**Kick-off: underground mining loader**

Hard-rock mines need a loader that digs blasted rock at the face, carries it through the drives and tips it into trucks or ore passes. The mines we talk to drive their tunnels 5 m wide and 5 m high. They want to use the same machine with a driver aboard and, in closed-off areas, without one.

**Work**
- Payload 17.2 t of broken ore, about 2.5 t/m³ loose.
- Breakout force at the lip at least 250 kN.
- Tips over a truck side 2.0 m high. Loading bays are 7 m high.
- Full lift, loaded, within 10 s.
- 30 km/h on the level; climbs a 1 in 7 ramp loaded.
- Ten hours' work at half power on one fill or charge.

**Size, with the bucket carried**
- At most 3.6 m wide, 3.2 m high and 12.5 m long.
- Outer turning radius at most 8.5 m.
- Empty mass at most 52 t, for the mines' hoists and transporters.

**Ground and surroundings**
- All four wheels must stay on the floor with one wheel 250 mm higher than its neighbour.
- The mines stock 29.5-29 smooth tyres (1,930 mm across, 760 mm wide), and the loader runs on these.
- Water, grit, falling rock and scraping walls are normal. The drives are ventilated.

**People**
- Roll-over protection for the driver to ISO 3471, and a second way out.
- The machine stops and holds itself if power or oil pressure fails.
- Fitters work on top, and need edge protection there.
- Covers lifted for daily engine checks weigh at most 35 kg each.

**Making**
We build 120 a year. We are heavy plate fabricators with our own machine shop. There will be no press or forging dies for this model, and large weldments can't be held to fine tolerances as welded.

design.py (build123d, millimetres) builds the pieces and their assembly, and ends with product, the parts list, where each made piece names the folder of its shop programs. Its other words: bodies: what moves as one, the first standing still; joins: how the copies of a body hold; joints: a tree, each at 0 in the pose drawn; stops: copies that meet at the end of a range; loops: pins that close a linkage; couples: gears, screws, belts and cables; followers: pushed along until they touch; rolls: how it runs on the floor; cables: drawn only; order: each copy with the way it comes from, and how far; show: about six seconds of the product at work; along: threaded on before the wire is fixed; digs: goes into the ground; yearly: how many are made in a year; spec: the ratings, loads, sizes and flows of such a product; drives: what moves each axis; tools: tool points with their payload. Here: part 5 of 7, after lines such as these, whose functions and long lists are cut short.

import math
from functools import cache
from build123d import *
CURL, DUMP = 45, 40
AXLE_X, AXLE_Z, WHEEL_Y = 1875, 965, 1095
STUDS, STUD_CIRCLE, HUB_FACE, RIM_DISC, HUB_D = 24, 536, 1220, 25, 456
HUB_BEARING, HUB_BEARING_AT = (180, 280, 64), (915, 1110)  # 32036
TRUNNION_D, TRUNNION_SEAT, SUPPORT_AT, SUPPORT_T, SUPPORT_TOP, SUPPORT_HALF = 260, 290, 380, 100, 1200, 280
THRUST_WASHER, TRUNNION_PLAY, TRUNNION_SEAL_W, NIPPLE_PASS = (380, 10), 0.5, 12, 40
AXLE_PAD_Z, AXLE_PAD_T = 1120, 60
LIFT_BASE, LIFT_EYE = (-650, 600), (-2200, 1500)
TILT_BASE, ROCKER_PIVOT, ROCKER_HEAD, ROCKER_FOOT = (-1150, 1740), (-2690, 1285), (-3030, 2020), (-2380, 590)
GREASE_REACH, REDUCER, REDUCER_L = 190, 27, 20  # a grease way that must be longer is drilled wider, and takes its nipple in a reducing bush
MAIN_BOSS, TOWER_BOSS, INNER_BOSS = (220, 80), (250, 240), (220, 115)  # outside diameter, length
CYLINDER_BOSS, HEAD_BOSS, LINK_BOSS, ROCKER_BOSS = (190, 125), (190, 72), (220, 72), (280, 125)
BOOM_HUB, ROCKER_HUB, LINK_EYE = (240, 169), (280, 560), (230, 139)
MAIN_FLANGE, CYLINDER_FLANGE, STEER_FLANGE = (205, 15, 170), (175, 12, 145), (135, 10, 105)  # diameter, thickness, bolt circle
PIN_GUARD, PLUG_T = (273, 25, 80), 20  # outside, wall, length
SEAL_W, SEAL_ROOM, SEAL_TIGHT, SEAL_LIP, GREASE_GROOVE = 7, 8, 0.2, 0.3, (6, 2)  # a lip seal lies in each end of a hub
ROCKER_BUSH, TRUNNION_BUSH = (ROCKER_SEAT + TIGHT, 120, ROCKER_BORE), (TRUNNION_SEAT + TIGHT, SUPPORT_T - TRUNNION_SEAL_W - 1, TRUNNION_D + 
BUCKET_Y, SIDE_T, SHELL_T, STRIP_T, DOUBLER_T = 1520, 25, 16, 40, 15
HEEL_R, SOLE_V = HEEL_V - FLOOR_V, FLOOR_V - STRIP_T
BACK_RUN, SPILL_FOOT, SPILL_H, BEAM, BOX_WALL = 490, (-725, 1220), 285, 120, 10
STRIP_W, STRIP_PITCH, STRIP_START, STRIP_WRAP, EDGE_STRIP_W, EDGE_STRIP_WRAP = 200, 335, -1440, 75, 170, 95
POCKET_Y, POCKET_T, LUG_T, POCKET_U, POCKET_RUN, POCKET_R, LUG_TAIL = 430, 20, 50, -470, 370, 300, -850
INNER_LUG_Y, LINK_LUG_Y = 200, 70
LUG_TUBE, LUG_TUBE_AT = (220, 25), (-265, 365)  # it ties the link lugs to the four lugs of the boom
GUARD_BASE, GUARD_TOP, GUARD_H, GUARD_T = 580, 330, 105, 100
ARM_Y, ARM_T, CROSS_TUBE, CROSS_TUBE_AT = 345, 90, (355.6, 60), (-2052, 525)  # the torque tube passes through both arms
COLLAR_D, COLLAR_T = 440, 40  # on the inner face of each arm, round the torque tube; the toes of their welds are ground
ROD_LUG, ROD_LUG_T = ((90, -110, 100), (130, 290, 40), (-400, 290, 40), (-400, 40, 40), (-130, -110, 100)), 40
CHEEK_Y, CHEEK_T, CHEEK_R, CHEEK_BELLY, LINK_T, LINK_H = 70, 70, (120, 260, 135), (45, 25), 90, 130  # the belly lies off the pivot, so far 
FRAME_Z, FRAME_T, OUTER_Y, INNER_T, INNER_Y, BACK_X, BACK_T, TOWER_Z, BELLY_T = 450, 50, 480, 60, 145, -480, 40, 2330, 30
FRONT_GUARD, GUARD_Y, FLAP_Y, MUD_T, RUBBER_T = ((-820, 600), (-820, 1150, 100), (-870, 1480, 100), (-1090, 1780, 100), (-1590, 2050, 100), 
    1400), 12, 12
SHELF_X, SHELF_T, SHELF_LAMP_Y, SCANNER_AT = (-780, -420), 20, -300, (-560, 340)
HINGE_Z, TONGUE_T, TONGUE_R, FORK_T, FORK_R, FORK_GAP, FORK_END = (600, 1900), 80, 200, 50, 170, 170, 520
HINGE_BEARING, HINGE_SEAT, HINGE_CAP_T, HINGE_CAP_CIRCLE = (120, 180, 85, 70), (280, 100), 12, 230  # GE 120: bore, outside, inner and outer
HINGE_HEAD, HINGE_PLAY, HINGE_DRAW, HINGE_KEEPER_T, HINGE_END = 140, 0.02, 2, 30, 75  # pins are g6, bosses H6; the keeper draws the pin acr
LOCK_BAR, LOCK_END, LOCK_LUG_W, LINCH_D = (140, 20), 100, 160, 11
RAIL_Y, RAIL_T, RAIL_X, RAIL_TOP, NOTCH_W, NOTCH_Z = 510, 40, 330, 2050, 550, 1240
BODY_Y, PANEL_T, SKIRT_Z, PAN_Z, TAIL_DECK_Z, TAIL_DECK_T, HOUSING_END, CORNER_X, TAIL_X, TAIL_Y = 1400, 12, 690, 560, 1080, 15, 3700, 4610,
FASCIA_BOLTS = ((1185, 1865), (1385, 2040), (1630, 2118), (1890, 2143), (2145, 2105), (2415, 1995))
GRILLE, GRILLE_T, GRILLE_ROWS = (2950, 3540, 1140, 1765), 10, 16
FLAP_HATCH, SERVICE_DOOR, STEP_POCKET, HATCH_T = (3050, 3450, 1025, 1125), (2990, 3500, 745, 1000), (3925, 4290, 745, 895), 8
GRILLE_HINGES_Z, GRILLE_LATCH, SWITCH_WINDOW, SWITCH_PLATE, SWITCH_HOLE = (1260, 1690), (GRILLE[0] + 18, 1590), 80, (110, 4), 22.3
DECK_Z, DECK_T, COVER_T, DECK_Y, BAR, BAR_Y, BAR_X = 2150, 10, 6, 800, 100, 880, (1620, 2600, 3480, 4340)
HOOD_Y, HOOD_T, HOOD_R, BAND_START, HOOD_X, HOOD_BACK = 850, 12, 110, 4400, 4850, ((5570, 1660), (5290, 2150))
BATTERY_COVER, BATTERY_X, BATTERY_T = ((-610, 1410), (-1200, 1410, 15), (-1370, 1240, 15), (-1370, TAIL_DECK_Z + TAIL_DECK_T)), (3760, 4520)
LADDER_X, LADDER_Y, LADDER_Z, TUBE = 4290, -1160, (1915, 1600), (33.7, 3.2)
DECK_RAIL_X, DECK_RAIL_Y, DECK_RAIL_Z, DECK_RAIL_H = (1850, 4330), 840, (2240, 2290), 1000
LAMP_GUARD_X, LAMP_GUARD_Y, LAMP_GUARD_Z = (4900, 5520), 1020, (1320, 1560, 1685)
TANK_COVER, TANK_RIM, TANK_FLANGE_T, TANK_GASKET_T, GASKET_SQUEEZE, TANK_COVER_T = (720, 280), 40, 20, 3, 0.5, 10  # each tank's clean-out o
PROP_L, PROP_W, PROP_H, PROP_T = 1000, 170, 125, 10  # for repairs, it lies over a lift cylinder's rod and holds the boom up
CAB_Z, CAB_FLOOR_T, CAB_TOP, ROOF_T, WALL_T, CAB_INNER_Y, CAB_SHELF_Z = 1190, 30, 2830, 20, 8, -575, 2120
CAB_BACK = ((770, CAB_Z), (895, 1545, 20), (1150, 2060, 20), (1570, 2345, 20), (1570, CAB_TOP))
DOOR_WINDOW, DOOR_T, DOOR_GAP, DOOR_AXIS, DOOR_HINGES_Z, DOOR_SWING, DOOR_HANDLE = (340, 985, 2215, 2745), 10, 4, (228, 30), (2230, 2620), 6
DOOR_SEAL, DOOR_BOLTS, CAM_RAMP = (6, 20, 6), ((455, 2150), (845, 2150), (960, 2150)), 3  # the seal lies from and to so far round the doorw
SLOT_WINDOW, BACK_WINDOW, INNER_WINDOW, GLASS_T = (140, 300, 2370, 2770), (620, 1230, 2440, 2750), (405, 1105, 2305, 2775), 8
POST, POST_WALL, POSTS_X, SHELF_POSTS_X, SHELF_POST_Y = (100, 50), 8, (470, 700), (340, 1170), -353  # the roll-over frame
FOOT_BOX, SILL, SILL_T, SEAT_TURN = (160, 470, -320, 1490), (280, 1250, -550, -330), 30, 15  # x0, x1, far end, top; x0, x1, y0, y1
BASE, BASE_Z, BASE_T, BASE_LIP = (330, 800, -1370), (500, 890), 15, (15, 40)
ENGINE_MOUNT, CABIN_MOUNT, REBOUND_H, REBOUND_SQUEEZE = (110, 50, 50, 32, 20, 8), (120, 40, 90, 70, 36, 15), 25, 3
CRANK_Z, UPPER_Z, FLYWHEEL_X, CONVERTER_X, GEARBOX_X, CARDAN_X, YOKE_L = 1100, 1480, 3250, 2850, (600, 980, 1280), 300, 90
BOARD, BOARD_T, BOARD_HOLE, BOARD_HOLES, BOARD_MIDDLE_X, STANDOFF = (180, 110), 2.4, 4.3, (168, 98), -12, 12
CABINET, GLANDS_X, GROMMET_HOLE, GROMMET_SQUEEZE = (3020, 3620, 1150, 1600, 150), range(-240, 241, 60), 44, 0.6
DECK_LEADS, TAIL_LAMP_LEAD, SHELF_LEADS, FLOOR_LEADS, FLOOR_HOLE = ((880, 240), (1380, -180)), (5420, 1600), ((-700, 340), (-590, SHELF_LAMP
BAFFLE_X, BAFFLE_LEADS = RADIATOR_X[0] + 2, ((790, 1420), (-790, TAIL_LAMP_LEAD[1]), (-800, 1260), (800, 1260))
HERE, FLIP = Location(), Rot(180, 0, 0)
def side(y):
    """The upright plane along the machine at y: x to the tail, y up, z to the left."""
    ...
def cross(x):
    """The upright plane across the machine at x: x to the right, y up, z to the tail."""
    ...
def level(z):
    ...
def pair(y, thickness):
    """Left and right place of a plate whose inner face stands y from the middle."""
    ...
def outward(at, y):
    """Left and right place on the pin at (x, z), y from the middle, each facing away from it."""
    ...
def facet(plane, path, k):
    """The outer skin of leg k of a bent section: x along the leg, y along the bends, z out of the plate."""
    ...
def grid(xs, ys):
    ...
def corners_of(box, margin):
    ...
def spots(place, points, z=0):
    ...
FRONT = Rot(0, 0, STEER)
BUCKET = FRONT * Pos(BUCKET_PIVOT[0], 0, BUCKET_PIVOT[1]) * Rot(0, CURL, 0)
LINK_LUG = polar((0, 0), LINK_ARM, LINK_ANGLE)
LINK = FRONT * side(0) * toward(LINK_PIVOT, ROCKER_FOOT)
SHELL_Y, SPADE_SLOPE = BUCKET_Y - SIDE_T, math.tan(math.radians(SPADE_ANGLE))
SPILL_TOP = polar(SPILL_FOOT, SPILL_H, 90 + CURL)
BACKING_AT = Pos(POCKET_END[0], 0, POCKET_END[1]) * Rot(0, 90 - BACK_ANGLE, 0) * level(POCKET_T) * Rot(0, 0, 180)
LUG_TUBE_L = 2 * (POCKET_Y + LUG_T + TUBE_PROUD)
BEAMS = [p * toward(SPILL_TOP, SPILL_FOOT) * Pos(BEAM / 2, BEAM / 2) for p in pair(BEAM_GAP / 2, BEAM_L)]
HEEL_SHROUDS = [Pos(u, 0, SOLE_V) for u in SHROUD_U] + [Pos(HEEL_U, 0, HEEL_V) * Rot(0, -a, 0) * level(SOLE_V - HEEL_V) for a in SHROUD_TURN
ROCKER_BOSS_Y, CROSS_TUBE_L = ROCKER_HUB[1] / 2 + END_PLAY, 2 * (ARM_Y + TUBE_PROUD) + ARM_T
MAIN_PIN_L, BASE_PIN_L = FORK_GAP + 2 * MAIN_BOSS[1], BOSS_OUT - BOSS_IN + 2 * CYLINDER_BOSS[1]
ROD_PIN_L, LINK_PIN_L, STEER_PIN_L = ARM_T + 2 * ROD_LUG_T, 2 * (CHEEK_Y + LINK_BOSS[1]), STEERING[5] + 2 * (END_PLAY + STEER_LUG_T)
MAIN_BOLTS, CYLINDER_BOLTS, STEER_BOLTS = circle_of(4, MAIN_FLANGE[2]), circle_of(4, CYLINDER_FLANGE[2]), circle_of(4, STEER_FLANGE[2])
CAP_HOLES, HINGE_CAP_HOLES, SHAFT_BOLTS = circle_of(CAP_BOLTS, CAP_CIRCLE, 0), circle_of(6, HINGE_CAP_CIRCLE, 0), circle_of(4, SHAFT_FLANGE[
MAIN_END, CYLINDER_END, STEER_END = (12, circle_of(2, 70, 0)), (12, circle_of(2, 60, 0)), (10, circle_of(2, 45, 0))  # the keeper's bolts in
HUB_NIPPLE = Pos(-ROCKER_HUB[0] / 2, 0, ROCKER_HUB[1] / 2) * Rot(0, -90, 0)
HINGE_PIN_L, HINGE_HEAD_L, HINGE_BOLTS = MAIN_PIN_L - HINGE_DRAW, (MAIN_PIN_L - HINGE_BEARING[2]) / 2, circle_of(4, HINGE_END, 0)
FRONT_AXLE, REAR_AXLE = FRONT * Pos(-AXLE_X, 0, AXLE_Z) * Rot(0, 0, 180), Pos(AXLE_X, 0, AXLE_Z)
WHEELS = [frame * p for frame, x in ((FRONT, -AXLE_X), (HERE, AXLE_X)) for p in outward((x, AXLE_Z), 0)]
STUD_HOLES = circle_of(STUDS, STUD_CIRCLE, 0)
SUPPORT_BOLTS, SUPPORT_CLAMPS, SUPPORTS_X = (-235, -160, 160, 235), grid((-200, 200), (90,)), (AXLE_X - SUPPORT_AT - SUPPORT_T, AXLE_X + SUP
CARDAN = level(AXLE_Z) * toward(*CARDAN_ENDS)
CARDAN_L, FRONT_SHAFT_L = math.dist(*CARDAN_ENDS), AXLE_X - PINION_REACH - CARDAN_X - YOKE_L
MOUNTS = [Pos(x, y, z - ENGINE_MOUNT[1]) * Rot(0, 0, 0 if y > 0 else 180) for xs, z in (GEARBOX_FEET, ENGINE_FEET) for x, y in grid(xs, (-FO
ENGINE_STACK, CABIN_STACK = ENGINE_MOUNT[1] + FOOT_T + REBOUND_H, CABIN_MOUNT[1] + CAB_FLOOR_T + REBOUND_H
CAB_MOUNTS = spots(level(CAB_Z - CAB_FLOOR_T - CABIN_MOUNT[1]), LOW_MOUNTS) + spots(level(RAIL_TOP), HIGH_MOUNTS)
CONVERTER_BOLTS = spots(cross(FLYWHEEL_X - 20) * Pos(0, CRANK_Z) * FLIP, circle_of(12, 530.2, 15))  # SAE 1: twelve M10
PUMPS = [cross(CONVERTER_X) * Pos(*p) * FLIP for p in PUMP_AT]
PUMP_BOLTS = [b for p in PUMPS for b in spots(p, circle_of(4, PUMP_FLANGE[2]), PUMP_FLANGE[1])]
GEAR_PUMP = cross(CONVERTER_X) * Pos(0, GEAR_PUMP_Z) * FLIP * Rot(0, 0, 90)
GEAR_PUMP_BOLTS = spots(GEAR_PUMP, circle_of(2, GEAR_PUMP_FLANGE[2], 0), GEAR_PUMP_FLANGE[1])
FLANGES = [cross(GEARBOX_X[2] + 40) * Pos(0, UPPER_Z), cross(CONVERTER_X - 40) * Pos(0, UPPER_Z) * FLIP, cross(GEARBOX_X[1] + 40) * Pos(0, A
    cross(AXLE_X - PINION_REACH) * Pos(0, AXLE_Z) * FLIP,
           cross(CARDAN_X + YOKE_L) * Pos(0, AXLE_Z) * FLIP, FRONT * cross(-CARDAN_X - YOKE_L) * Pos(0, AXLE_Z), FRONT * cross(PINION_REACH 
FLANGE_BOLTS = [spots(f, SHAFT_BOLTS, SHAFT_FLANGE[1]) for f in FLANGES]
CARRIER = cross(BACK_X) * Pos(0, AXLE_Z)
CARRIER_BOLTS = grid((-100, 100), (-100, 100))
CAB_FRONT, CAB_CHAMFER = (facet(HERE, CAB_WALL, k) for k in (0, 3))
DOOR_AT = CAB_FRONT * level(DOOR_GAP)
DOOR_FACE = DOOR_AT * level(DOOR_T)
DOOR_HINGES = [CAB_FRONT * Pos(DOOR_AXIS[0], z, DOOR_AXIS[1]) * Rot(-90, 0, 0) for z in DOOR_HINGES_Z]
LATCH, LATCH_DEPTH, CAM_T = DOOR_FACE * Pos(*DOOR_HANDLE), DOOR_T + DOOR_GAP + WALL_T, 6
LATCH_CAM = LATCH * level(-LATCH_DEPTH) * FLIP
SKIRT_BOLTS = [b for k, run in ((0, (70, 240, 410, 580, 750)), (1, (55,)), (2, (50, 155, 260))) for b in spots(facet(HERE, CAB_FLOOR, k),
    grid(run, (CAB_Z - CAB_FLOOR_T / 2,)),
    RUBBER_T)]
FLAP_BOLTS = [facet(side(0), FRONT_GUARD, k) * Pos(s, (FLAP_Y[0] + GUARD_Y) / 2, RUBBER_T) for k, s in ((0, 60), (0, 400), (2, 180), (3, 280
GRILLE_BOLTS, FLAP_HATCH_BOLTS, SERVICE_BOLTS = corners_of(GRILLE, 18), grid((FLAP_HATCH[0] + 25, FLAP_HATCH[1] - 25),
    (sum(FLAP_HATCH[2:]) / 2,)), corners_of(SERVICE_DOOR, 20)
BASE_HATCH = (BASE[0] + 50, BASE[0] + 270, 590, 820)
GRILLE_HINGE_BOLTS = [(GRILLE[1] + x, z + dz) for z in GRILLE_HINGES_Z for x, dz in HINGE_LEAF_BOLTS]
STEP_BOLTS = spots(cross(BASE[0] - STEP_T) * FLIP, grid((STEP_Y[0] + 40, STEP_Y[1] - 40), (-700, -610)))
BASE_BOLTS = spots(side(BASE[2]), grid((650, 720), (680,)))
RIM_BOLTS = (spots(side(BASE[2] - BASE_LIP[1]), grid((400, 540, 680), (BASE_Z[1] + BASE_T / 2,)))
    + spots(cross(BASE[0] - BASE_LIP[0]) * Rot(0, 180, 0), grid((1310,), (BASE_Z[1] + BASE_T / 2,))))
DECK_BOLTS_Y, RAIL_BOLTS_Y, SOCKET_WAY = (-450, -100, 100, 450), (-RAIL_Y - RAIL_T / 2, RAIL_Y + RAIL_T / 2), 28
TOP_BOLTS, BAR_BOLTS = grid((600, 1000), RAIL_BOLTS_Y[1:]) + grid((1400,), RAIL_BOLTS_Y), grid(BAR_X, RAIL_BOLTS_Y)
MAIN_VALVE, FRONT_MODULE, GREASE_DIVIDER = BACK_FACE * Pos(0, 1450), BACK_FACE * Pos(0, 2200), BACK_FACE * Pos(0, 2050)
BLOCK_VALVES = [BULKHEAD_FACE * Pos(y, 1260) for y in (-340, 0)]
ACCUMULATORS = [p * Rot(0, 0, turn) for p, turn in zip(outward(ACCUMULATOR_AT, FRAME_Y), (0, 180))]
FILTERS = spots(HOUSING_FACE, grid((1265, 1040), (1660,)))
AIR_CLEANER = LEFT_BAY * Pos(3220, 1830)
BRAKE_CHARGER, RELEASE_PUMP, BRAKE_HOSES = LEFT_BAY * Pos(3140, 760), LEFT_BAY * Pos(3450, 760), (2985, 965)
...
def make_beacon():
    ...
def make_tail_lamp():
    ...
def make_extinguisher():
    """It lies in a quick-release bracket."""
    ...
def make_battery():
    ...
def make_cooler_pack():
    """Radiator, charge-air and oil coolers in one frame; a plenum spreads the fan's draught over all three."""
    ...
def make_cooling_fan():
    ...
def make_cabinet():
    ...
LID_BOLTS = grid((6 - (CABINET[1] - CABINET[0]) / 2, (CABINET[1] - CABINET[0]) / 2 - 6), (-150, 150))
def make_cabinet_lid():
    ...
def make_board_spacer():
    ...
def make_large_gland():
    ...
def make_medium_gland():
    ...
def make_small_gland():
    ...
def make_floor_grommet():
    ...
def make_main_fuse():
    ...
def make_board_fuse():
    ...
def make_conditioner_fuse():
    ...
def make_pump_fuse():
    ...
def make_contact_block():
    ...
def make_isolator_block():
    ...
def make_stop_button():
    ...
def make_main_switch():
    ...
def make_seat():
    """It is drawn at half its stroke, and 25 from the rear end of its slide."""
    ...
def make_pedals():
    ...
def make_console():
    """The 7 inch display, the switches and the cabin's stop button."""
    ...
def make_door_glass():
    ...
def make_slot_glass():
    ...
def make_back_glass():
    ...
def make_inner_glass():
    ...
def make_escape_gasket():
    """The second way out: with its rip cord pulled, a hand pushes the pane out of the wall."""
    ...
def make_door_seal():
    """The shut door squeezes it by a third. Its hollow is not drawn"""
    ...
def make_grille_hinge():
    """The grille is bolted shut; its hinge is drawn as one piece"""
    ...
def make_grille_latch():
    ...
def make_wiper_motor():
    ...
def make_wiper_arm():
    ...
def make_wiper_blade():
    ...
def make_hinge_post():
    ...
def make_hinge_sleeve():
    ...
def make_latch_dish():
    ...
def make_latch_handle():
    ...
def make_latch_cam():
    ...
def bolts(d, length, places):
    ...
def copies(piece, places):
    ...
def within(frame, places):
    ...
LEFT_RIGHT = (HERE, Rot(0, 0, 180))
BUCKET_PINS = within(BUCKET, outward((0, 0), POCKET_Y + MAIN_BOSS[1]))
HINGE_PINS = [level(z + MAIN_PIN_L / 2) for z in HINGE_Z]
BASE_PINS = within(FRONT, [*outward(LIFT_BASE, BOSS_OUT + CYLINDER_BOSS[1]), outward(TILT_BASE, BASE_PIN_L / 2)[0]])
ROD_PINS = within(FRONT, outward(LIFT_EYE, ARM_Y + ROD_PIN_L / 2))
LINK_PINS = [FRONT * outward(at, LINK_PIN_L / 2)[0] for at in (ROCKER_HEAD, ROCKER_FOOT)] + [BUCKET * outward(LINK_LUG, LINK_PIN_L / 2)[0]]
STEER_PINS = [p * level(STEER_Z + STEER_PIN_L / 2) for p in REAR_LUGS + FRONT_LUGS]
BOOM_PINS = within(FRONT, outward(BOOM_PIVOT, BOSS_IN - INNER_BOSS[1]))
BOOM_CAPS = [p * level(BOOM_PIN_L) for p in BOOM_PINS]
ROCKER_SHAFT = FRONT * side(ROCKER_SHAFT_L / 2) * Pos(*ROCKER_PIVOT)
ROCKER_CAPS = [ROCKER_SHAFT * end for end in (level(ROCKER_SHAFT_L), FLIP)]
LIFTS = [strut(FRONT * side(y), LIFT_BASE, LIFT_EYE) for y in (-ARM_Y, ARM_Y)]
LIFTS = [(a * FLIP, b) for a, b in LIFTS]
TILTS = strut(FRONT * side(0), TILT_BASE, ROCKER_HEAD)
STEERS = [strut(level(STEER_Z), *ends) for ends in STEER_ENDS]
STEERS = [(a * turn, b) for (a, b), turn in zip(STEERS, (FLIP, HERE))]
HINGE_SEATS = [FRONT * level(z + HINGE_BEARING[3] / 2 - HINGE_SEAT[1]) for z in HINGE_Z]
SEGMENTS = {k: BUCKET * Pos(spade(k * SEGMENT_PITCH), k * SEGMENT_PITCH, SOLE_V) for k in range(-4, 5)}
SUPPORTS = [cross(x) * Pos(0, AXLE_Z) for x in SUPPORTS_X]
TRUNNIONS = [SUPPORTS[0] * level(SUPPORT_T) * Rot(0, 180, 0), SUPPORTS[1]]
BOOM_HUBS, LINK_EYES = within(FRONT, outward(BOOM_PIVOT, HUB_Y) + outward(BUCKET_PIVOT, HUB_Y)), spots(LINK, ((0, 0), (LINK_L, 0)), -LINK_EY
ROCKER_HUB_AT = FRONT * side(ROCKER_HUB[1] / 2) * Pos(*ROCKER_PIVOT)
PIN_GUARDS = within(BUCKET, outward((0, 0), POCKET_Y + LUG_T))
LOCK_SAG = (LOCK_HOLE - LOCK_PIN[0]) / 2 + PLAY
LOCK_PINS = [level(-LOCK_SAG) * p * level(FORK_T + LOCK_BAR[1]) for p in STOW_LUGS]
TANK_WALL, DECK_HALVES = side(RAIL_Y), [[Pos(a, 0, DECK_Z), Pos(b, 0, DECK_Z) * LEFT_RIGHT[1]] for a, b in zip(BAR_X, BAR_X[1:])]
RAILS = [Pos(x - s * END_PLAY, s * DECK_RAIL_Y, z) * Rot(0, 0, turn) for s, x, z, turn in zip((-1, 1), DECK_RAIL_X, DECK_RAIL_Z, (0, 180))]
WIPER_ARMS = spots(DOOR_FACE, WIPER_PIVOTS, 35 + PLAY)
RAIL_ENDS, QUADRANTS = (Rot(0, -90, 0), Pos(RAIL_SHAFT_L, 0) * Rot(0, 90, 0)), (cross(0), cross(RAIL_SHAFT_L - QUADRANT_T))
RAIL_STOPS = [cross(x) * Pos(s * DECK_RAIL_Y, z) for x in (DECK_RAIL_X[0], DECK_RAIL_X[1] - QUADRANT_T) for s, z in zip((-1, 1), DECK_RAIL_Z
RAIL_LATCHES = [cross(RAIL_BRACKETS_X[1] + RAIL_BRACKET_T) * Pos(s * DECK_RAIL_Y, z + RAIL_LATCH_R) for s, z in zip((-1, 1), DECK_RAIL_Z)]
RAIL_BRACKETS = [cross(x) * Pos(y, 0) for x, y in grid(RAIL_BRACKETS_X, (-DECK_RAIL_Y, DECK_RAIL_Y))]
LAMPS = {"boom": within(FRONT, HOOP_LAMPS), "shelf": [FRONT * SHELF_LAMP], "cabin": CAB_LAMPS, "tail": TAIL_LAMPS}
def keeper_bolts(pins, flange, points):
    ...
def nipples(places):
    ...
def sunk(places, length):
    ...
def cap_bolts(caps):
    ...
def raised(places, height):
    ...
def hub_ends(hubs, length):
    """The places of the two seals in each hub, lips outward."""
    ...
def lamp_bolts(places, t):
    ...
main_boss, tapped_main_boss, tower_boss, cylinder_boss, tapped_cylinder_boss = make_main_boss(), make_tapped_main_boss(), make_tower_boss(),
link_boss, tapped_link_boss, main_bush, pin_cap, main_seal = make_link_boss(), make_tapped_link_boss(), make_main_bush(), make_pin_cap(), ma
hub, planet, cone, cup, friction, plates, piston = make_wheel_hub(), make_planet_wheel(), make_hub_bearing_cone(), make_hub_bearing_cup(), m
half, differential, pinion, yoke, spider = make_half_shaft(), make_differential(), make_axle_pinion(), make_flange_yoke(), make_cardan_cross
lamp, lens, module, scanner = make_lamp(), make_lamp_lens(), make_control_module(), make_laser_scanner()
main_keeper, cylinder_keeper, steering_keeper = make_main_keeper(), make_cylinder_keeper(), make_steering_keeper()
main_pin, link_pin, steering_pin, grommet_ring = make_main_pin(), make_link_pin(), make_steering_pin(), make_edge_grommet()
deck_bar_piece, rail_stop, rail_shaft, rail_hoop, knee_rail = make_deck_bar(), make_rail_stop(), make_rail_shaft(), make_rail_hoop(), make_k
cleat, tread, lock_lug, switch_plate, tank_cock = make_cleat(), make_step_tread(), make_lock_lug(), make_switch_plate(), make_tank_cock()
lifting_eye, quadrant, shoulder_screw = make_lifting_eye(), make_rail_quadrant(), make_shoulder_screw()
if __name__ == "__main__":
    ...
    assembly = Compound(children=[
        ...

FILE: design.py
        FRONT * make_lamp_housing(),  # Lamp housing-1
        FRONT * side(SHELF_LAMP_Y + 105) * make_lamp_cheek(),  # Lamp cheek-1
        FRONT * SHELF_LAMP * level(-10) * make_lamp_back(),  # Lamp back-1
        # Hinge bearings
        *copies(make_hinge_bearing_outer(), [FRONT * level(z) for z in HINGE_Z]),  # Hinge bearing outer
        *copies(make_hinge_bearing_inner(), [level(z) for z in HINGE_Z]),  # Hinge bearing inner
        *copies(make_hinge_cap(), [p * level(HINGE_SEAT[1]) for p in HINGE_SEATS]),  # Hinge cap
        *bolts(12, 30, [b for p in HINGE_SEATS for b in spots(p, HINGE_CAP_HOLES, HINGE_SEAT[1] + HINGE_CAP_T)]),  # Bolt M12x30
        *copies(make_hinge_spacer(), [level(z + HINGE_BEARING[2] / 2) for z in HINGE_Z]),  # Hinge spacer
        # Front shaft and axle
        FLANGES[6] * make_front_shaft(),  # Front shaft-1
        FRONT * CARRIER * make_carrier_bearing(),  # Carrier bearing-1
        *bolts(16, 55, spots(FRONT * CARRIER, CARRIER_BOLTS, 25)),  # Bolt M16x55
        FRONT_AXLE * make_front_axle(),  # Front axle-1
        FRONT_AXLE * pinion,  # Axle pinion-1
        WHEELS[1] * differential,  # Differential-1
        WHEELS[0] * half,  # Half shaft-1
        *copies(hub, WHEELS[:2]),  # Wheel hub
        *copies(planet, [p for w in WHEELS[:2] for p in spots(w, PLANETS, 1245)]),  # Planet wheel
        *copies(cone, [w * level(z) for w in WHEELS[:2] for z in HUB_BEARING_AT]),  # Hub bearing cone
        *copies(cup, [w * level(z) for w in WHEELS[:2] for z in HUB_BEARING_AT]),  # Hub bearing cup
        *copies(friction, WHEELS[:2]),  # Friction discs
        *copies(plates, WHEELS[:2]),  # Brake plates
        *copies(piston, WHEELS[:2]),  # Brake piston
        *bolts(30, 120, [FRONT_AXLE * p * level(AXLE_PAD_T) for p in PAD_TAPS]),  # Bolt M30x120
        *bolts(14, 35, FLANGE_BOLTS[6]),  # Bolt M14x35
        # Rear axle in its supports
        REAR_AXLE * make_rear_axle(),  # Rear axle-1
        REAR_AXLE * pinion,  # Axle pinion-2
        WHEELS[2] * differential,  # Differential-2
        WHEELS[3] * half,  # Half shaft-2
        *copies(hub, WHEELS[2:]),  # Wheel hub
        *copies(planet, [p for w in WHEELS[2:] for p in spots(w, PLANETS, 1245)]),  # Planet wheel
        *copies(cone, [w * level(z) for w in WHEELS[2:] for z in HUB_BEARING_AT]),  # Hub bearing cone
        *copies(cup, [w * level(z) for w in WHEELS[2:] for z in HUB_BEARING_AT]),  # Hub bearing cup
        *copies(friction, WHEELS[2:]),  # Friction discs
        *copies(plates, WHEELS[2:]),  # Brake plates
        *copies(piston, WHEELS[2:]),  # Brake piston
        *copies(make_thrust_washer(), sunk(TRUNNIONS, THRUST_WASHER[1])),  # Thrust washer
        *copies(make_axle_support(), SUPPORTS),  # Axle support
        *copies(make_trunnion_bush(), TRUNNIONS),  # Trunnion bush
        *copies(make_trunnion_seal(), raised(TRUNNIONS, SUPPORT_T - TRUNNION_SEAL_W)),  # Trunnion seal
        *nipples([Pos(x + SUPPORT_T / 2, 0, SUPPORT_TOP) for x in SUPPORTS_X]),  # Grease nipple
        # Rear axle bolts
        *bolts(24, 100, [Pos(x + SUPPORT_T / 2, y, SUPPORT_TOP + 60) for x, y in grid(SUPPORTS_X, SUPPORT_BOLTS)]),  # Bolt M24x100
        # Steering cylinders
        *copies(make_steering_barrel(), [a for a, _ in STEERS]),  # Steering barrel
        *copies(make_steering_rod(), [b for _, b in STEERS]),  # Steering rod
        *copies(steering_pin, sunk(STEER_PINS[:2], STEER_PIN_L)),  # Steering pin
        *copies(steering_keeper, STEER_PINS[:2]),  # Steering keeper
        *bolts(12, 35, keeper_bolts(STEER_PINS[:2], STEER_FLANGE, STEER_BOLTS)),  # Bolt M12x35
        *bolts(10, 30, keeper_bolts(STEER_PINS[:2], STEER_FLANGE, STEER_END[1])),  # Bolt M10x30
        *nipples(STEER_PINS[:2]),  # Grease nipple
        # The frames are joined
        *copies(make_hinge_pin(), sunk(HINGE_PINS, MAIN_PIN_L)),  # Hinge pin
        *nipples(sunk(HINGE_PINS, HINGE_DRAW)),  # Grease nipple
        *copies(make_hinge_keeper(), HINGE_PINS),  # Hinge keeper
        *bolts(16, 55, [b for p in HINGE_PINS for b in spots(p, MAIN_BOLTS + HINGE_BOLTS, HINGE_KEEPER_T)]),  # Bolt M16x55
        *copies(steering_pin, sunk(STEER_PINS[2:], STEER_PIN_L)),  # Steering pin
        *copies(steering_keeper, STEER_PINS[2:]),  # Steering keeper
        *bolts(12, 35, keeper_bolts(STEER_PINS[2:], STEER_FLANGE, STEER_BOLTS)),  # Bolt M12x35
        *bolts(10, 30, keeper_bolts(STEER_PINS[2:], STEER_FLANGE, STEER_END[1])),  # Bolt M10x30
        *nipples(STEER_PINS[2:]),  # Grease nipple
        # Power train
        *copies(make_rubber_mount(), MOUNTS),  # Rubber mount
        HERE * make_gearbox(),  # Gearbox-1
        HERE * make_gearbox_input(),  # Gearbox input-1
        HERE * make_gearbox_output(),  # Gearbox output-1
        # Engine with converter and pumps
        HERE * make_engine(),  # Engine-1
        HERE * make_crankshaft(),  # Crankshaft-1
        HERE * make_converter(),  # Converter-1
        HERE * make_converter_wheel(),  # Converter wheel-1
        HERE * make_converter_output(),  # Converter output-1
        *bolts(10, 35, CONVERTER_BOLTS),  # Bolt M10x35
        *copies(make_piston_pump(), PUMPS),  # Piston pump
        *bolts(20, 50, PUMP_BOLTS),  # Bolt M20x50
        GEAR_PUMP * make_gear_pump(),  # Gear pump-1
        *bolts(12, 35, GEAR_PUMP_BOLTS),  # Bolt M12x35
        # Mounts and shafts
        *copies(make_rebound_rubber(), raised(MOUNTS, ENGINE_STACK - REBOUND_H)),  # Rebound rubber
        *copies(make_mount_sleeve(), MOUNTS),  # Mount sleeve
        *bolts(20, 150, raised(MOUNTS, ENGINE_STACK + ENGINE_MOUNT[5])),  # Bolt M20x150
        FLANGES[0] * make_upper_shaft(),  # Upper shaft-1
        FLANGES[1] * make_upper_slip_yoke(),  # Upper slip yoke-1
        *bolts(14, 35, FLANGE_BOLTS[0] + FLANGE_BOLTS[1]),  # Bolt M14x35
        FLANGES[2] * make_rear_shaft(),  # Rear shaft-1
        FLANGES[3] * make_rear_slip_yoke(),  # Rear slip yoke-1
        *copies(yoke, [Pos(CARDAN_X, 0, AXLE_Z), FRONT * Pos(-CARDAN_X, 0, AXLE_Z) * Rot(0, 0, 180)]),  # Flange yoke
        *copies(spider, [CARDAN, CARDAN * Pos(CARDAN_L, 0)]),  # Cardan cross
        CARDAN * make_slip_sleeve(),  # Slip sleeve-1
        CARDAN * Pos(CARDAN_L, 0) * Rot(0, 0, 180) * make_slip_shaft(),  # Slip shaft-1
        *bolts(14, 35, FLANGE_BOLTS[2] + FLANGE_BOLTS[3] + FLANGE_BOLTS[4]),  # Bolt M14x35
        *bolts(14, 35, FLANGE_BOLTS[5]),  # Bolt M14x35
        # Cabinet
        CABINET_AT * make_cabinet(),  # Cabinet-1
        GLANDS[1] * make_large_gland(),  # Large gland-1
        *copies(make_medium_gland(), GLANDS[2:4]),  # Medium gland
        *copies(make_small_gland(), GLANDS[:1] + GLANDS[4:]),  # Small gland
        REAR_MODULE * module,  # Control module-1
        *bolts(8, 20, feet("module", REAR_MODULE)),  # Bolt M8x20
        *copies(make_board_spacer(), spots(BOARD_AT, BOARD_SCREWS, -STANDOFF)),  # Board spacer
        BOARD_AT * make_relay_board(),  # Relay board-1
        *bolts(4, 25, spots(BOARD_AT, BOARD_SCREWS, BOARD_T)),  # Bolt M4x25
        CABINET_AT * level(CABINET[4]) * make_cabinet_lid(),  # Cabinet lid-1
        *bolts(6, 16, spots(CABINET_AT, LID_BOLTS, CABINET[4] + 3)),  # Bolt M6x16
        # Hydraulics, cooling and electrics of the rear frame
        *bolts(12, 35, feet("cabinet", CABINET_AT)),  # Bolt M12x35
        *copies(make_oil_filter(), FILTERS),  # Oil filter
        AIR_CLEANER * make_air_cleaner(),  # Air cleaner-1
        BLOCK_VALVES[0] * make_steering_valve(),  # Steering valve-1
        BLOCK_VALVES[1] * make_brake_valve(),  # Brake valve-1
        *bolts(12, 20, feet("filter", *FILTERS)),  # Bolt M12x20
        *bolts(12, 35, feet("cleaner", AIR_CLEANER)),  # Bolt M12x35
        *bolts(12, 35, feet("block", *BLOCK_VALVES)),  # Bolt M12x35
        EXHAUST * make_exhaust_purifier(),  # Exhaust purifier-1
        RADIATOR * make_cooler_pack(),  # Cooler pack-1
        FAN * make_cooling_fan(),  # Cooling fan-1
        *bolts(12, 25, feet("exhaust", EXHAUST) + feet("radiator", RADIATOR)),  # Bolt M12x25
        *copies(make_battery(), BATTERIES),  # Battery
        GREASE_PUMP * make_grease_pump(),  # Grease pump-1
        SCANNERS[1] * scanner,  # Laser scanner-1
        *bolts(10, 20, feet("battery", *BATTERIES) + feet("grease", GREASE_PUMP) + feet("scanner", SCANNERS[1])),  # Bolt M10x20
        MAIN_SWITCH * make_main_switch(),  # Main switch-1
        MAIN_SWITCH * level(-SWITCH_PLATE[1]) * make_isolator_block(),  # Isolator block-1
        FUSES[0] * make_main_fuse(),  # Main fuse-1
        FUSES[1] * make_board_fuse(),  # Board fuse-1
        FUSES[2] * make_conditioner_fuse(),  # Conditioner fuse-1
        FUSES[3] * make_pump_fuse(),  # Pump fuse-1
        *bolts(8, 20, feet("fuse", *FUSES)),  # Bolt M8x20
        # Valves and electrics of the front frame
        FRONT * MAIN_VALVE * make_main_valve(),  # Main valve-1
        *bolts(16, 45, feet("valve", FRONT * MAIN_VALVE)),  # Bolt M16x45
        *copies(make_accumulator(), within(FRONT, ACCUMULATORS)),  # Accumulator
        *bolts(12, 35, feet("accumulator", *within(FRONT, ACCUMULATORS))),  # Bolt M12x35
        FRONT * FRONT_MODULE * module,  # Control module-2
        FRONT * GREASE_DIVIDER * make_grease_divider(),  # Grease divider-1
        *bolts(8, 25, feet("module", FRONT * FRONT_MODULE) + feet("small", FRONT * GREASE_DIVIDER)),  # Bolt M8x25
        *copies(grommet_ring, spots(FRONT * level(TOWER_Z), SHELF_LEADS)),  # Edge grommet
        SCANNERS[0] * scanner,  # Laser scanner-2
        *bolts(10, 25, feet("scanner", SCANNERS[0])),  # Bolt M10x25
        LAMPS["shelf"][0] * lamp,  # Lamp-1
        LAMPS["shelf"][0] * lens,  # Lamp lens-1
        *bolts(8, 25, lamp_bolts(LAMPS["shelf"], 10)),  # Bolt M8x25
        # Lift and tilt cylinders
        *copies(make_lift_barrel(), [a for a, _ in LIFTS]),  # Lift barrel
        *copies(make_lift_rod(), [b for _, b in LIFTS]),  # Lift rod
        TILTS[0] * make_tilt_barrel(),  # Tilt barrel-1
        TILTS[1] * make_tilt_rod(),  # Tilt rod-1
        *copies(make_base_pin(), sunk(BASE_PINS, BASE_PIN_L)),  # Base pin
        *copies(cylinder_keeper, BASE_PINS),  # Cylinder keeper
        *bolts(12, 35, keeper_bolts(BASE_PINS, CYLINDER_FLANGE, CYLINDER_BOLTS)),  # Bolt M12x35
        *bolts(12, 35, keeper_bolts(BASE_PINS, CYLINDER_FLANGE, CYLINDER_END[1])),  # Bolt M12x35
        *nipples(BASE_PINS),  # Grease nipple
        # Boom, welded
        FRONT * side(CROSS_TUBE_L / 2) * Pos(*CROSS_TUBE_AT) * make_cross_tube(),  # Cross tube-1
        *copies(make_tube_collar(), within(FRONT, [p * Pos(*CROSS_TUBE_AT) for p in pair(ARM_Y - ARM_T / 2 - COLLAR_T, COLLAR_T)])),  # Tube collar
        *copies(make_boom_arm(), within(FRONT, pair(ARM_Y - ARM_T / 2, ARM_T))),  # Boom arm
        *copies(make_boom_hub(), BOOM_HUBS),  # Boom hub
        *copies(make_rocker_boss(), within(FRONT, outward(ROCKER_PIVOT, ROCKER_BOSS_Y))),  # Rocker boss
        *copies(make_rod_lug(), [FRONT * p * Pos(*LIFT_EYE) for y in (ARM_Y - ROD_PIN_L / 2, ARM_Y + ARM_T / 2) for p in pair(y, ROD_LUG_T)]),  # Rod lug
        FRONT * make_lamp_hoop(),  # Lamp hoop-1
        FRONT * cross(LAMP_PLATE_X) * make_lamp_plate(),  # Lamp plate-1
        # Its bushes and lamps
        *copies(main_bush, raised(BOOM_HUBS, SEAL_ROOM)),  # Main bush
        *copies(main_seal, hub_ends(BOOM_HUBS, BOOM_HUB[1])),  # Main seal
        *copies(lamp, LAMPS["boom"]),  # Lamp
        *copies(lens, LAMPS["boom"]),  # Lamp lens
        *bolts(8, 25, lamp_bolts(LAMPS["boom"], 10)),  # Bolt M8x25
        # The boom is pinned
        *copies(make_boom_pin(), BOOM_PINS),  # Boom pin
        *copies(make_reducing_bush(), sunk(BOOM_CAPS, REDUCER_L)),  # Reducing bush
        *nipples(BOOM_CAPS),  # Grease nipple
        *copies(pin_cap, BOOM_CAPS),  # Pin cap
        *bolts(12, 40, cap_bolts(BOOM_CAPS)),  # Bolt M12x40
        *copies(make_rod_pin(), sunk(ROD_PINS, ROD_PIN_L)),  # Rod pin
        *copies(cylinder_keeper, ROD_PINS),  # Cylinder keeper
        *bolts(12, 35, keeper_bolts(ROD_PINS, CYLINDER_FLANGE, CYLINDER_BOLTS)),  # Bolt M12x35
        *bolts(12, 35, keeper_bolts(ROD_PINS, CYLINDER_FLANGE, CYLINDER_END[1])),  # Bolt M12x35
        *nipples(ROD_PINS),  # Grease nipple
        # Rocker, welded
        ROCKER_HUB_AT * make_rocker_hub(),  # Rocker hub-1
        *copies(make_rocker_cheek(), within(FRONT, pair(CHEEK_Y, CHEEK_T))),  # Rocker cheek
        LINK_PINS[0] * level(-LINK_PIN_L) * make_head_boss(),  # Head boss-1
        LINK_PINS[0] * level(-HEAD_BOSS[1]) * make_tapped_head_boss(),  # Tapped head boss-1
        LINK_PINS[1] * level(-LINK_PIN_L) * link_boss,  # Link boss-1
        LINK_PINS[1] * level(-LINK_BOSS[1]) * tapped_link_boss,  # Tapped link boss-1
        *copies(make_rocker_bush(), within(FRONT, outward(ROCKER_PIVOT, ROCKER_HUB[1] / 2 - SEAL_ROOM - ROCKER_BUSH[1]))),  # Rocker bush
        *copies(make_rocker_seal(), hub_ends([ROCKER_HUB_AT], ROCKER_HUB[1])),  # Rocker seal
        *nipples([ROCKER_HUB_AT * HUB_NIPPLE]),  # Grease nipple
        # The rocker is pinned
        ROCKER_SHAFT * make_rocker_shaft(),  # Rocker shaft-1
        *copies(pin_cap, ROCKER_CAPS),  # Pin cap
        *bolts(12, 40, cap_bolts(ROCKER_CAPS)),  # Bolt M12x40
        LINK_PINS[0] * level(-LINK_PIN_L) * make_head_pin(),  # Head pin-1
        *copies(cylinder_keeper, LINK_PINS[:1]),  # Cylinder keeper
        *bolts(12, 35, keeper_bolts(LINK_PINS[:1], CYLINDER_FLANGE, CYLINDER_BOLTS)),  # Bolt M12x35
        *bolts(12, 35, keeper_bolts(LINK_PINS[:1], CYLINDER_FLANGE, CYLINDER_END[1])),  # Bolt M12x35
        *nipples(LINK_PINS[:1]),  # Grease nipple
        # Bucket, welded
        BUCKET * make_bucket_shell(),  # Bucket shell-1
        BUCKET * level(SOLE_V) * make_lip_plate(),  # Lip plate-1
        BUCKET * make_pocket_roof(),  # Pocket roof-1

        BUCKET * BACKING_AT * make_backing_bar(),  # Backing bar-1
        *copies(make_link_lug(), within(BUCKET, pair(LINK_LUG_Y, LUG_T))),  # Link lug
        BUCKET * outward(LINK_LUG, CHEEK_Y)[1] * link_boss,  # Link boss-2
        LINK_PINS[2] * level(-LINK_BOSS[1]) * tapped_link_boss,  # Tapped link boss-2
        *copies(make_inner_lug(), within(BUCKET, pair(INNER_LUG_Y, LUG_T))),  # Inner lug
        *copies(main_boss, [p * level(-MAIN_PIN_L) for p in BUCKET_PINS]),  # Main boss
        *copies(make_dump_stop(), within(BUCKET, pair(ARM_Y - ARM_T / 2, ARM_T))),  # Dump stop
        *copies(make_outer_lug(), within(BUCKET, pair(POCKET_Y, LUG_T))),  # Outer lug
        *copies(tapped_main_boss, [p * level(-MAIN_BOSS[1]) for p in BUCKET_PINS]),  # Tapped main boss
        *copies(make_pin_guard(), PIN_GUARDS),  # Pin guard
        BUCKET * side(LUG_TUBE_L / 2) * Pos(*LUG_TUBE_AT) * make_lug_tube(),  # Lug tube-1
        *copies(make_top_beam(), within(BUCKET, BEAMS)),  # Top beam
        *copies(make_bucket_side(), within(BUCKET, pair(SHELL_Y, SIDE_T))),  # Bucket side
        BUCKET * Pos(SPILL_TOP[0], 0, SPILL_TOP[1]) * Rot(0, -CURL, 0) * cross((BEAM - GUARD_T) / 2) * make_rocker_guard(),  # Rocker guard-1
        BUCKET * level(SOLE_V) * make_cross_strip(),  # Cross strip-1
        BUCKET * level(SOLE_V - STRIP_T) * make_wear_bar(),  # Wear bar-1
        *copies(make_short_strip(), [BUCKET * Pos(0, s * STRIP_PITCH / 2, SOLE_V) for s in (-1, 1)]),  # Short strip
        BUCKET * make_left_pocket_strip(),  # Left pocket strip-1
        BUCKET * make_right_pocket_strip(),  # Right pocket strip-1
        *copies(make_floor_strip(), [BUCKET * Pos(0, k * STRIP_PITCH) for k in (-3.5, -2.5, 2.5, 3.5)]),  # Floor strip
        *copies(make_edge_strip(), [BUCKET * Pos(0, s * (BUCKET_Y - EDGE_STRIP_W / 2)) for s in (-1, 1)]),  # Edge strip
        *copies(make_side_doubler(), within(BUCKET, pair(BUCKET_Y, DOUBLER_T))),  # Side doubler
        *copies(make_back_doubler(), within(BUCKET, pair(BUCKET_Y, DOUBLER_T))),  # Back doubler
        *copies(make_pin_ring(), within(BUCKET, pair(BUCKET_Y, DOUBLER_T))),  # Pin ring
        *copies(make_side_cutter(), within(BUCKET, pair(BUCKET_Y + DOUBLER_T, DOUBLER_T))),  # Side cutter
        SEGMENTS[0] * make_centre_segment(),  # Centre segment-1
        *copies(make_left_segment(), [SEGMENTS[k] for k in (-1, -2, -3)]),  # Left segment
        *copies(make_right_segment(), [SEGMENTS[k] for k in (1, 2, 3)]),  # Right segment
        SEGMENTS[-4] * make_left_corner_shroud(),  # Left corner shroud-1
        SEGMENTS[4] * make_right_corner_shroud(),  # Right corner shroud-1
        *copies(make_heel_shroud(), [BUCKET * p * way * Pos(0, BUCKET_Y + DOUBLER_T) for way in LEFT_RIGHT for p in HEEL_SHROUDS]),  # Heel shroud
        # Link, welded
        LINK * level(-LINK_T / 2) * make_link_bar(),  # Link bar-1
        *copies(make_link_eye(), LINK_EYES),  # Link eye
        *copies(make_link_bush(), raised(LINK_EYES, SEAL_ROOM)),  # Link bush
        *copies(main_seal, hub_ends(LINK_EYES, LINK_EYE[1])),  # Main seal
        # The link is pinned to the bucket
        LINK_PINS[2] * level(-LINK_PIN_L) * link_pin,  # Link pin-1
        *copies(main_keeper, LINK_PINS[2:]),  # Main keeper
        *bolts(16, 45, keeper_bolts(LINK_PINS[2:], MAIN_FLANGE, MAIN_BOLTS)),  # Bolt M16x45
        *bolts(12, 35, keeper_bolts(LINK_PINS[2:], MAIN_FLANGE, MAIN_END[1])),  # Bolt M12x35
        *nipples(LINK_PINS[2:]),  # Grease nipple
        # The bucket is pinned
        *copies(main_pin, sunk(BUCKET_PINS, MAIN_PIN_L)),  # Main pin
        *copies(main_keeper, BUCKET_PINS),  # Main keeper
        *bolts(16, 45, keeper_bolts(BUCKET_PINS, MAIN_FLANGE, MAIN_BOLTS)),  # Bolt M16x45
        *bolts(12, 35, keeper_bolts(BUCKET_PINS, MAIN_FLANGE, MAIN_END[1])),  # Bolt M12x35
        *nipples(BUCKET_PINS),  # Grease nipple
        *copies(make_guard_plug(), raised(PIN_GUARDS, PIN_GUARD[2] - PLUG_T)),  # Guard plug
        LINK_PINS[1] * level(-LINK_PIN_L) * link_pin,  # Link pin-2
        *copies(main_keeper, LINK_PINS[1:2]),  # Main keeper
        *bolts(16, 45, keeper_bolts(LINK_PINS[1:2], MAIN_FLANGE, MAIN_BOLTS)),  # Bolt M16x45
        *bolts(12, 35, keeper_bolts(LINK_PINS[1:2], MAIN_FLANGE, MAIN_END[1])),  # Bolt M12x35
        *nipples(LINK_PINS[1:2]),  # Grease nipple
        # Radiator hood, welded
        HERE * make_hood(),  # Hood-1
        HERE * make_hood_band(),  # Hood band-1
        HERE * make_tail_grille(),  # Tail grille-1
        cross(BAFFLE_X) * make_baffle(),  # Baffle-1
        *copies(switch_plate, sunk(TAIL_STOPS, SWITCH_PLATE[1])),  # Switch plate
        *copies(make_lamp_guard(), [Pos(sum(LAMP_GUARD_X) / 2, 0) * p for p in LEFT_RIGHT]),  # Lamp guard
        *copies(make_lamp_gusset(), [cross(LAMP_GUARD_X[1] - 130) * Pos(-(HOOD_Y + LAMP_GUARD_Y) / 2, 0) * Rot(0, 180, 0), cross(LAMP_GUARD_X[1] - 140) * Pos((HOOD_Y + LAMP_GUARD_Y) / 2, 0)]),  # Lamp gusset
        # Its lamps and stop buttons
        *copies(grommet_ring, [p * FLIP for p in outward(TAIL_LAMP_LEAD, HOOD_Y)]),  # Edge grommet
        *copies(lamp, TAIL_LAMPS),  # Lamp
        *copies(lens, TAIL_LAMPS),  # Lamp lens
        *bolts(8, 25, lamp_bolts(TAIL_LAMPS, 10)),  # Bolt M8x25
        *copies(make_stop_button(), TAIL_STOPS),  # Stop button
        *copies(make_contact_block(), sunk(TAIL_STOPS, SWITCH_PLATE[1])),  # Contact block
        # Deck
        *bolts(12, 30, HOOD_BOLTS),  # Bolt M12x30
        level(RAIL_TOP) * make_gearbox_cover(),  # Gearbox cover-1
        *bolts(12, 30, spots(level(RAIL_TOP + DECK_T), TOP_BOLTS)),  # Bolt M12x30
        *copies(grommet_ring, [p * FLIP for p in spots(level(RAIL_TOP + DECK_T), DECK_LEADS)]),  # Edge grommet
        *copies(grommet_ring, spots(cross(BAFFLE_X), BAFFLE_LEADS)),  # Edge grommet
        AERIAL * make_aerial(),  # Aerial-1
        *bolts(8, 20, feet("aerial", AERIAL)),  # Bolt M8x20
        Pos(BAR_X[0], 0, DECK_Z - BAR / 2) * make_short_deck_bar(),  # Short deck bar-1
        *copies(deck_bar_piece, [Pos(x, 0, DECK_Z - BAR / 2) for x in BAR_X[1:3]]),  # Deck bar
        *copies(make_rail_saddle(), [cross(BAR_X[2] - 10) * Pos(y, 0) for y in (-DECK_RAIL_Y, DECK_RAIL_Y)]),  # Rail saddle
        # Rearmost deck bar, welded
        Pos(BAR_X[3], 0, DECK_Z - BAR / 2) * deck_bar_piece,  # Deck bar-3
        *copies(make_bar_end(), [p for x in BAR_X[1:] for p in outward((x, DECK_Z - BAR / 2), BAR_Y - PANEL_T)]),  # Bar end
        *copies(make_latch_bracket(), RAIL_BRACKETS[2:]),  # Latch bracket
        *copies(rail_stop, RAIL_STOPS[2:]),  # Rail stop
        *copies(make_latch_barrel(), RAIL_LATCHES),  # Latch barrel
        *copies(make_latch_bolt(), RAIL_LATCHES),  # Latch bolt
        # The bars are bolted down and covered
        *bolts(12, 30, spots(level(RAIL_TOP + BOX_WALL), BAR_BOLTS)),  # Bolt M12x30
        *copies(make_front_cover(), DECK_HALVES[0]),  # Front cover
        *copies(make_middle_cover(), DECK_HALVES[1]),  # Middle cover
        *copies(make_engine_cover(), DECK_HALVES[2]),  # Engine cover
        *bolts(10, 16, [Pos(x, y, DECK_Z + COVER_T) for a, b in zip(BAR_X, BAR_X[1:]) for x, y in grid((a + 20, b - 20), DECK_BOLTS_Y)]),  # Bolt M10x16
        # Battery cover, welded
        HERE * make_battery_cover(),  # Battery cover-1
        *copies(make_battery_end(), [cross(BATTERY_X[0]), cross(BATTERY_X[1] - BATTERY_T)]),  # Battery end
        level(BATTERY_COVER[0][1]) * make_foot_strip(),  # Foot strip-1
        # It is bolted to its cleat
        *bolts(12, 25, BATTERY_BOLTS),  # Bolt M12x25
        # Left deck rail, welded
        RAILS[0] * Rot(0, 90, 0) * rail_shaft,  # Rail shaft-1
        RAILS[0] * Pos(RAIL_LEG, 0) * rail_hoop,  # Rail hoop-1
        RAILS[0] * Pos(RAIL_LEG + TUBE[0] / 2, DECK_RAIL_H / 2) * Rot(0, 90, 0) * knee_rail,  # Knee rail-1
        *copies(quadrant, within(RAILS[0], QUADRANTS)),  # Rail quadrant
        # It turns between its brackets
        *copies(shoulder_screw, within(RAILS[0], RAIL_ENDS)),  # Shoulder screw
        # Right deck rail, welded
        RAILS[1] * Rot(0, 90, 0) * rail_shaft,  # Rail shaft-2
        RAILS[1] * Pos(RAIL_LEG, 0) * rail_hoop,  # Rail hoop-2
        RAILS[1] * Pos(RAIL_LEG + TUBE[0] / 2, DECK_RAIL_H / 2) * Rot(0, 90, 0) * knee_rail,  # Knee rail-2
        *copies(quadrant, within(RAILS[1], QUADRANTS)),  # Rail quadrant
        # It turns between its brackets
        *copies(shoulder_screw, within(RAILS[1], RAIL_ENDS)),  # Shoulder screw
        # Grille, hatches and rubber edges
        side(-BODY_Y) * make_grille(),  # Grille-1
        side(-BODY_Y) * make_small_hatch(),  # Small hatch-1
        side(-BODY_Y) * make_service_door(),  # Service door-1
        side(BASE[2]) * make_base_hatch(),  # Base hatch-1
        *bolts(10, 20, spots(side(-BODY_Y), GRILLE_BOLTS, GRILLE_T) + spots(side(-BODY_Y), FLAP_HATCH_BOLTS + SERVICE_BOLTS, HATCH_T) + spots(side(BASE[2]), corners_of(BASE_HATCH, 18), HATCH_T)),  # Bolt M10x20
        *copies(make_grille_hinge(), spots(side(-BODY_Y), grid(GRILLE[1:2], GRILLE_HINGES_Z))),  # Grille hinge
        *bolts(10, 20, spots(side(-BODY_Y), GRILLE_HINGE_BOLTS, GRILLE_T)),  # Bolt M10x20
        *copies(make_deck_edge(), pair(BAR_Y, HATCH_T)),  # Deck edge
        *bolts(10, 20, [b for x in BAR_X[1:] for b in outward((x, DECK_Z - BAR / 2), BAR_Y + HATCH_T)]),  # Bolt M10x20
        side(-BODY_Y) * Pos(*GRILLE_LATCH, GRILLE_T) * make_grille_latch(),  # Grille latch-1
        *bolts(12, 20, BASE_BOLTS),  # Bolt M12x20
        *bolts(8, 16, RIM_BOLTS),  # Bolt M8x16
        *copies(make_arch_rubber(), pair(BODY_Y + MUD_T, RUBBER_T)),  # Arch rubber
        *bolts(10, 25, [b for p in FASCIA_BOLTS for b in outward(p, BODY_Y + MUD_T + RUBBER_T)]),  # Bolt M10x25
        FRONT * make_left_flap(),  # Left flap-1
        FRONT * make_right_flap(),  # Right flap-1
        *bolts(10, 25, [FRONT * Pos(0, y, 0) * b for y in (0, FLAP_Y[0] + GUARD_Y) for b in FLAP_BOLTS]),  # Bolt M10x25
        # Lock bars and boom prop, stowed on the oil tank
        *copies(make_lock_bar(), [level(-2 * LOCK_SAG) * LOCK_STOWED * level(z) for z in (FORK_T, -LOCK_BAR[1])]),  # Lock bar
        *copies(make_lock_pin(), LOCK_PINS),  # Lock pin
        *copies(make_linch_pin(), [p * LINCH for p in LOCK_PINS]),  # Linch pin
        PROP_STOWED * level(20) * make_boom_prop(),  # Boom prop-1
        *bolts(12, 25, spots(PROP_STOWED, PROP_BOLTS, 20 + PROP_T)),  # Bolt M12x25
        # Cabin mounts
        *copies(make_cabin_mount(), CAB_MOUNTS),  # Cabin mount
        # Cabin, welded
        HERE * make_cabin_floor(),  # Cabin floor-1
        HERE * make_cabin_wall(),  # Cabin wall-1
        *copies(make_cabin_post(), [Pos(x, POST_Y, CAB_Z) for x in POSTS_X]),  # Cabin post
        HERE * make_cabin_back(),  # Cabin back-1
        HERE * make_cabin_inner_wall(),  # Cabin inner wall-1
        HERE * make_foot_box(),  # Foot box-1
        HERE * make_foot_box_roof(),  # Foot box roof-1
        level(CAB_SHELF_Z - SILL_T) * make_cabin_sill(),  # Cabin sill-1
        *copies(make_shelf_post(), [Pos(x, SHELF_POST_Y, CAB_TOP - SHELF_POST_L) for x in SHELF_POSTS_X]),  # Shelf post
        *copies(make_roof_beam(), spots(ESCAPE, grid(POSTS_X, (CAB_TOP - POST[1] / 2,)), WALL_T)),  # Roof beam
        HERE * make_cabin_cladding(),  # Cabin cladding-1
        CAB_CHAMFER * make_corner_cladding(),  # Corner cladding-1
        HERE * make_cabin_roof(),  # Cabin roof-1
        level(CAB_TOP + ROOF_T) * make_roof_cap(),  # Roof cap-1
        CAB_FRONT * Pos(0, CAB_TOP) * Rot(90, 0, 0) * make_door_gutter(),  # Door gutter-1
        CAB_FRONT * Pos(0, CAB_TOP) * Rot(90, 0, 0) * make_gutter_end(),  # Gutter end-1
        # Its fittings
        CAB_CHAMFER * level(-WALL_T - GLASS_T) * make_slot_glass(),  # Slot glass-1
        facet(side(0), CAB_BACK, 3) * level(-WALL_T - GLASS_T) * make_back_glass(),  # Back glass-1
        ESCAPE * make_escape_gasket(),  # Escape gasket-1
        ESCAPE * make_inner_glass(),  # Inner glass-1
        Pos(*FLOOR_LEADS, CAB_Z - CAB_FLOOR_T) * make_floor_grommet(),  # Floor grommet-1
        PEDALS * make_pedals(),  # Pedals-1
        *bolts(10, 30, feet("pedals", PEDALS)),  # Bolt M10x30
        CONSOLE * make_console(),  # Console-1
        *bolts(8, 20, feet("console", CONSOLE)),  # Bolt M8x20
        AIR_CONDITIONER * make_air_conditioner(),  # Air conditioner-1
        *bolts(10, 20, feet("conditioner", AIR_CONDITIONER)),  # Bolt M10x20
        DOOR_SWITCH * make_door_switch(),  # Door switch-1
        DOOR_PLUNGER * make_door_plunger(),  # Door plunger-1
        *bolts(8, 20, feet("small", DOOR_SWITCH)),  # Bolt M8x20
        *copies(lamp, CAB_LAMPS),  # Lamp
        *copies(lens, CAB_LAMPS),  # Lamp lens
        *bolts(8, 25, lamp_bolts(CAB_LAMPS, WALL_T)),  # Bolt M8x25
        CAB_FRONT * make_door_seal(),  # Door seal-1
        # The cabin is mounted
        *copies(make_cabin_rebound_rubber(), raised(CAB_MOUNTS, CABIN_STACK - REBOUND_H)),  # Cabin rebound rubber
        *copies(make_cabin_sleeve(), CAB_MOUNTS),  # Cabin sleeve
        *bolts(36, 160, raised(CAB_MOUNTS, CABIN_STACK + CABIN_MOUNT[5])),  # Bolt M36x160
        SEAT * make_seat(),  # Seat-1
        *bolts(10, 30, feet("seat", SEAT)),  # Bolt M10x30
        HERE * make_cabin_skirt(),  # Cabin skirt-1
        *bolts(8, 25, SKIRT_BOLTS),  # Bolt M8x25
        # Step, welded
        HERE * make_step(),  # Step-1
        HERE * make_step_rail(),  # Step rail-1
        # The step is bolted on
        *bolts(12, 25, STEP_BOLTS),  # Bolt M12x25
        # Door
        DOOR_AT * make_door(),  # Door-1
        DOOR_FACE * make_window_frame(),  # Window frame-1
        CAB_FRONT * Pos(DOOR_AXIS[0], sum(DOOR_HINGES_Z) / 2, DOOR_AXIS[1]) * Rot(90, 0, 0) * make_door_stop(),  # Door stop-1
        *copies(make_hinge_sleeve(), DOOR_HINGES),  # Hinge sleeve
        *copies(make_hinge_post(), DOOR_HINGES),  # Hinge post
        LATCH * make_latch_dish(),  # Latch dish-1
        LATCH * make_latch_handle(),  # Latch handle-1
        *bolts(6, 16, spots(LATCH, LATCH_BOLTS, 6)),  # Bolt M6x16
        *bolts(8, 16, spots(DOOR_FACE, DOOR_BOLTS)),  # Bolt M8x16
        # The door is hung and glazed
        LATCH_CAM * make_latch_cam(),  # Latch cam-1
        *bolts(8, 20, [LATCH_CAM * level(CAM_T)]),  # Bolt M8x20
        DOOR_FACE * make_door_glass(),  # Door glass-1
        DOOR_FACE * make_window_gasket(),  # Window gasket-1
        DOOR_FACE * make_wiper_motor(),  # Wiper motor-1
        *copies(make_wiper_arm(), WIPER_ARMS),  # Wiper arm
        DOOR_FACE * make_wiper_blade(),  # Wiper blade-1
        *bolts(8, 20, spots(DOOR_FACE, WIPER_BOLTS, FOOT_PLATE)),  # Bolt M8x20
        # Wheels
        *copies(make_rim(), WHEELS),  # Rim
        *copies(make_tyre(), WHEELS),  # Tyre
        *copies(make_wheel_nut(), [p for w in WHEELS for p in spots(w, STUD_HOLES, HUB_FACE + RIM_DISC)]),  # Wheel nut
        # Fittings of the tanks
        *copies(make_suction_strainer(), STRAINERS),  # Suction strainer
        *bolts(10, 25, feet("strainer", *STRAINERS)),  # Bolt M10x25
        *copies(make_tank_gasket(), raised(TANK_HATCHES, TANK_FLANGE_T)),  # Tank gasket
        *copies(make_tank_cover(), TANK_COVERS),  # Tank cover
        *bolts(10, 30, [b for p in TANK_COVERS for b in spots(p, TANK_BOLTS, TANK_COVER_T)]),  # Bolt M10x30
        *copies(make_level_sender(), SENDERS),  # Level sender
        # Brake supply, behind the service door
        BRAKE_CHARGER * make_brake_charger(),  # Brake charger-1
        RELEASE_PUMP * make_release_pump(),  # Release pump-1
        *bolts(12, 35, feet("charger", BRAKE_CHARGER) + feet("block", RELEASE_PUMP)),  # Bolt M12x35
        # Warning devices and extinguishers
        FRONT * HORN * make_horn(),  # Horn-1
        ALARM * make_reversing_alarm(),  # Reversing alarm-1
        BEACON * make_beacon(),  # Beacon-1
        *copies(make_extinguisher(), EXTINGUISHERS),  # Extinguisher
        *bolts(8, 20, feet("alarm", FRONT * HORN, ALARM, BEACON) + feet("extinguisher", *EXTINGUISHERS)),  # Bolt M8x20
        *copies(make_tail_lamp(), RED_LAMPS),  # Tail lamp
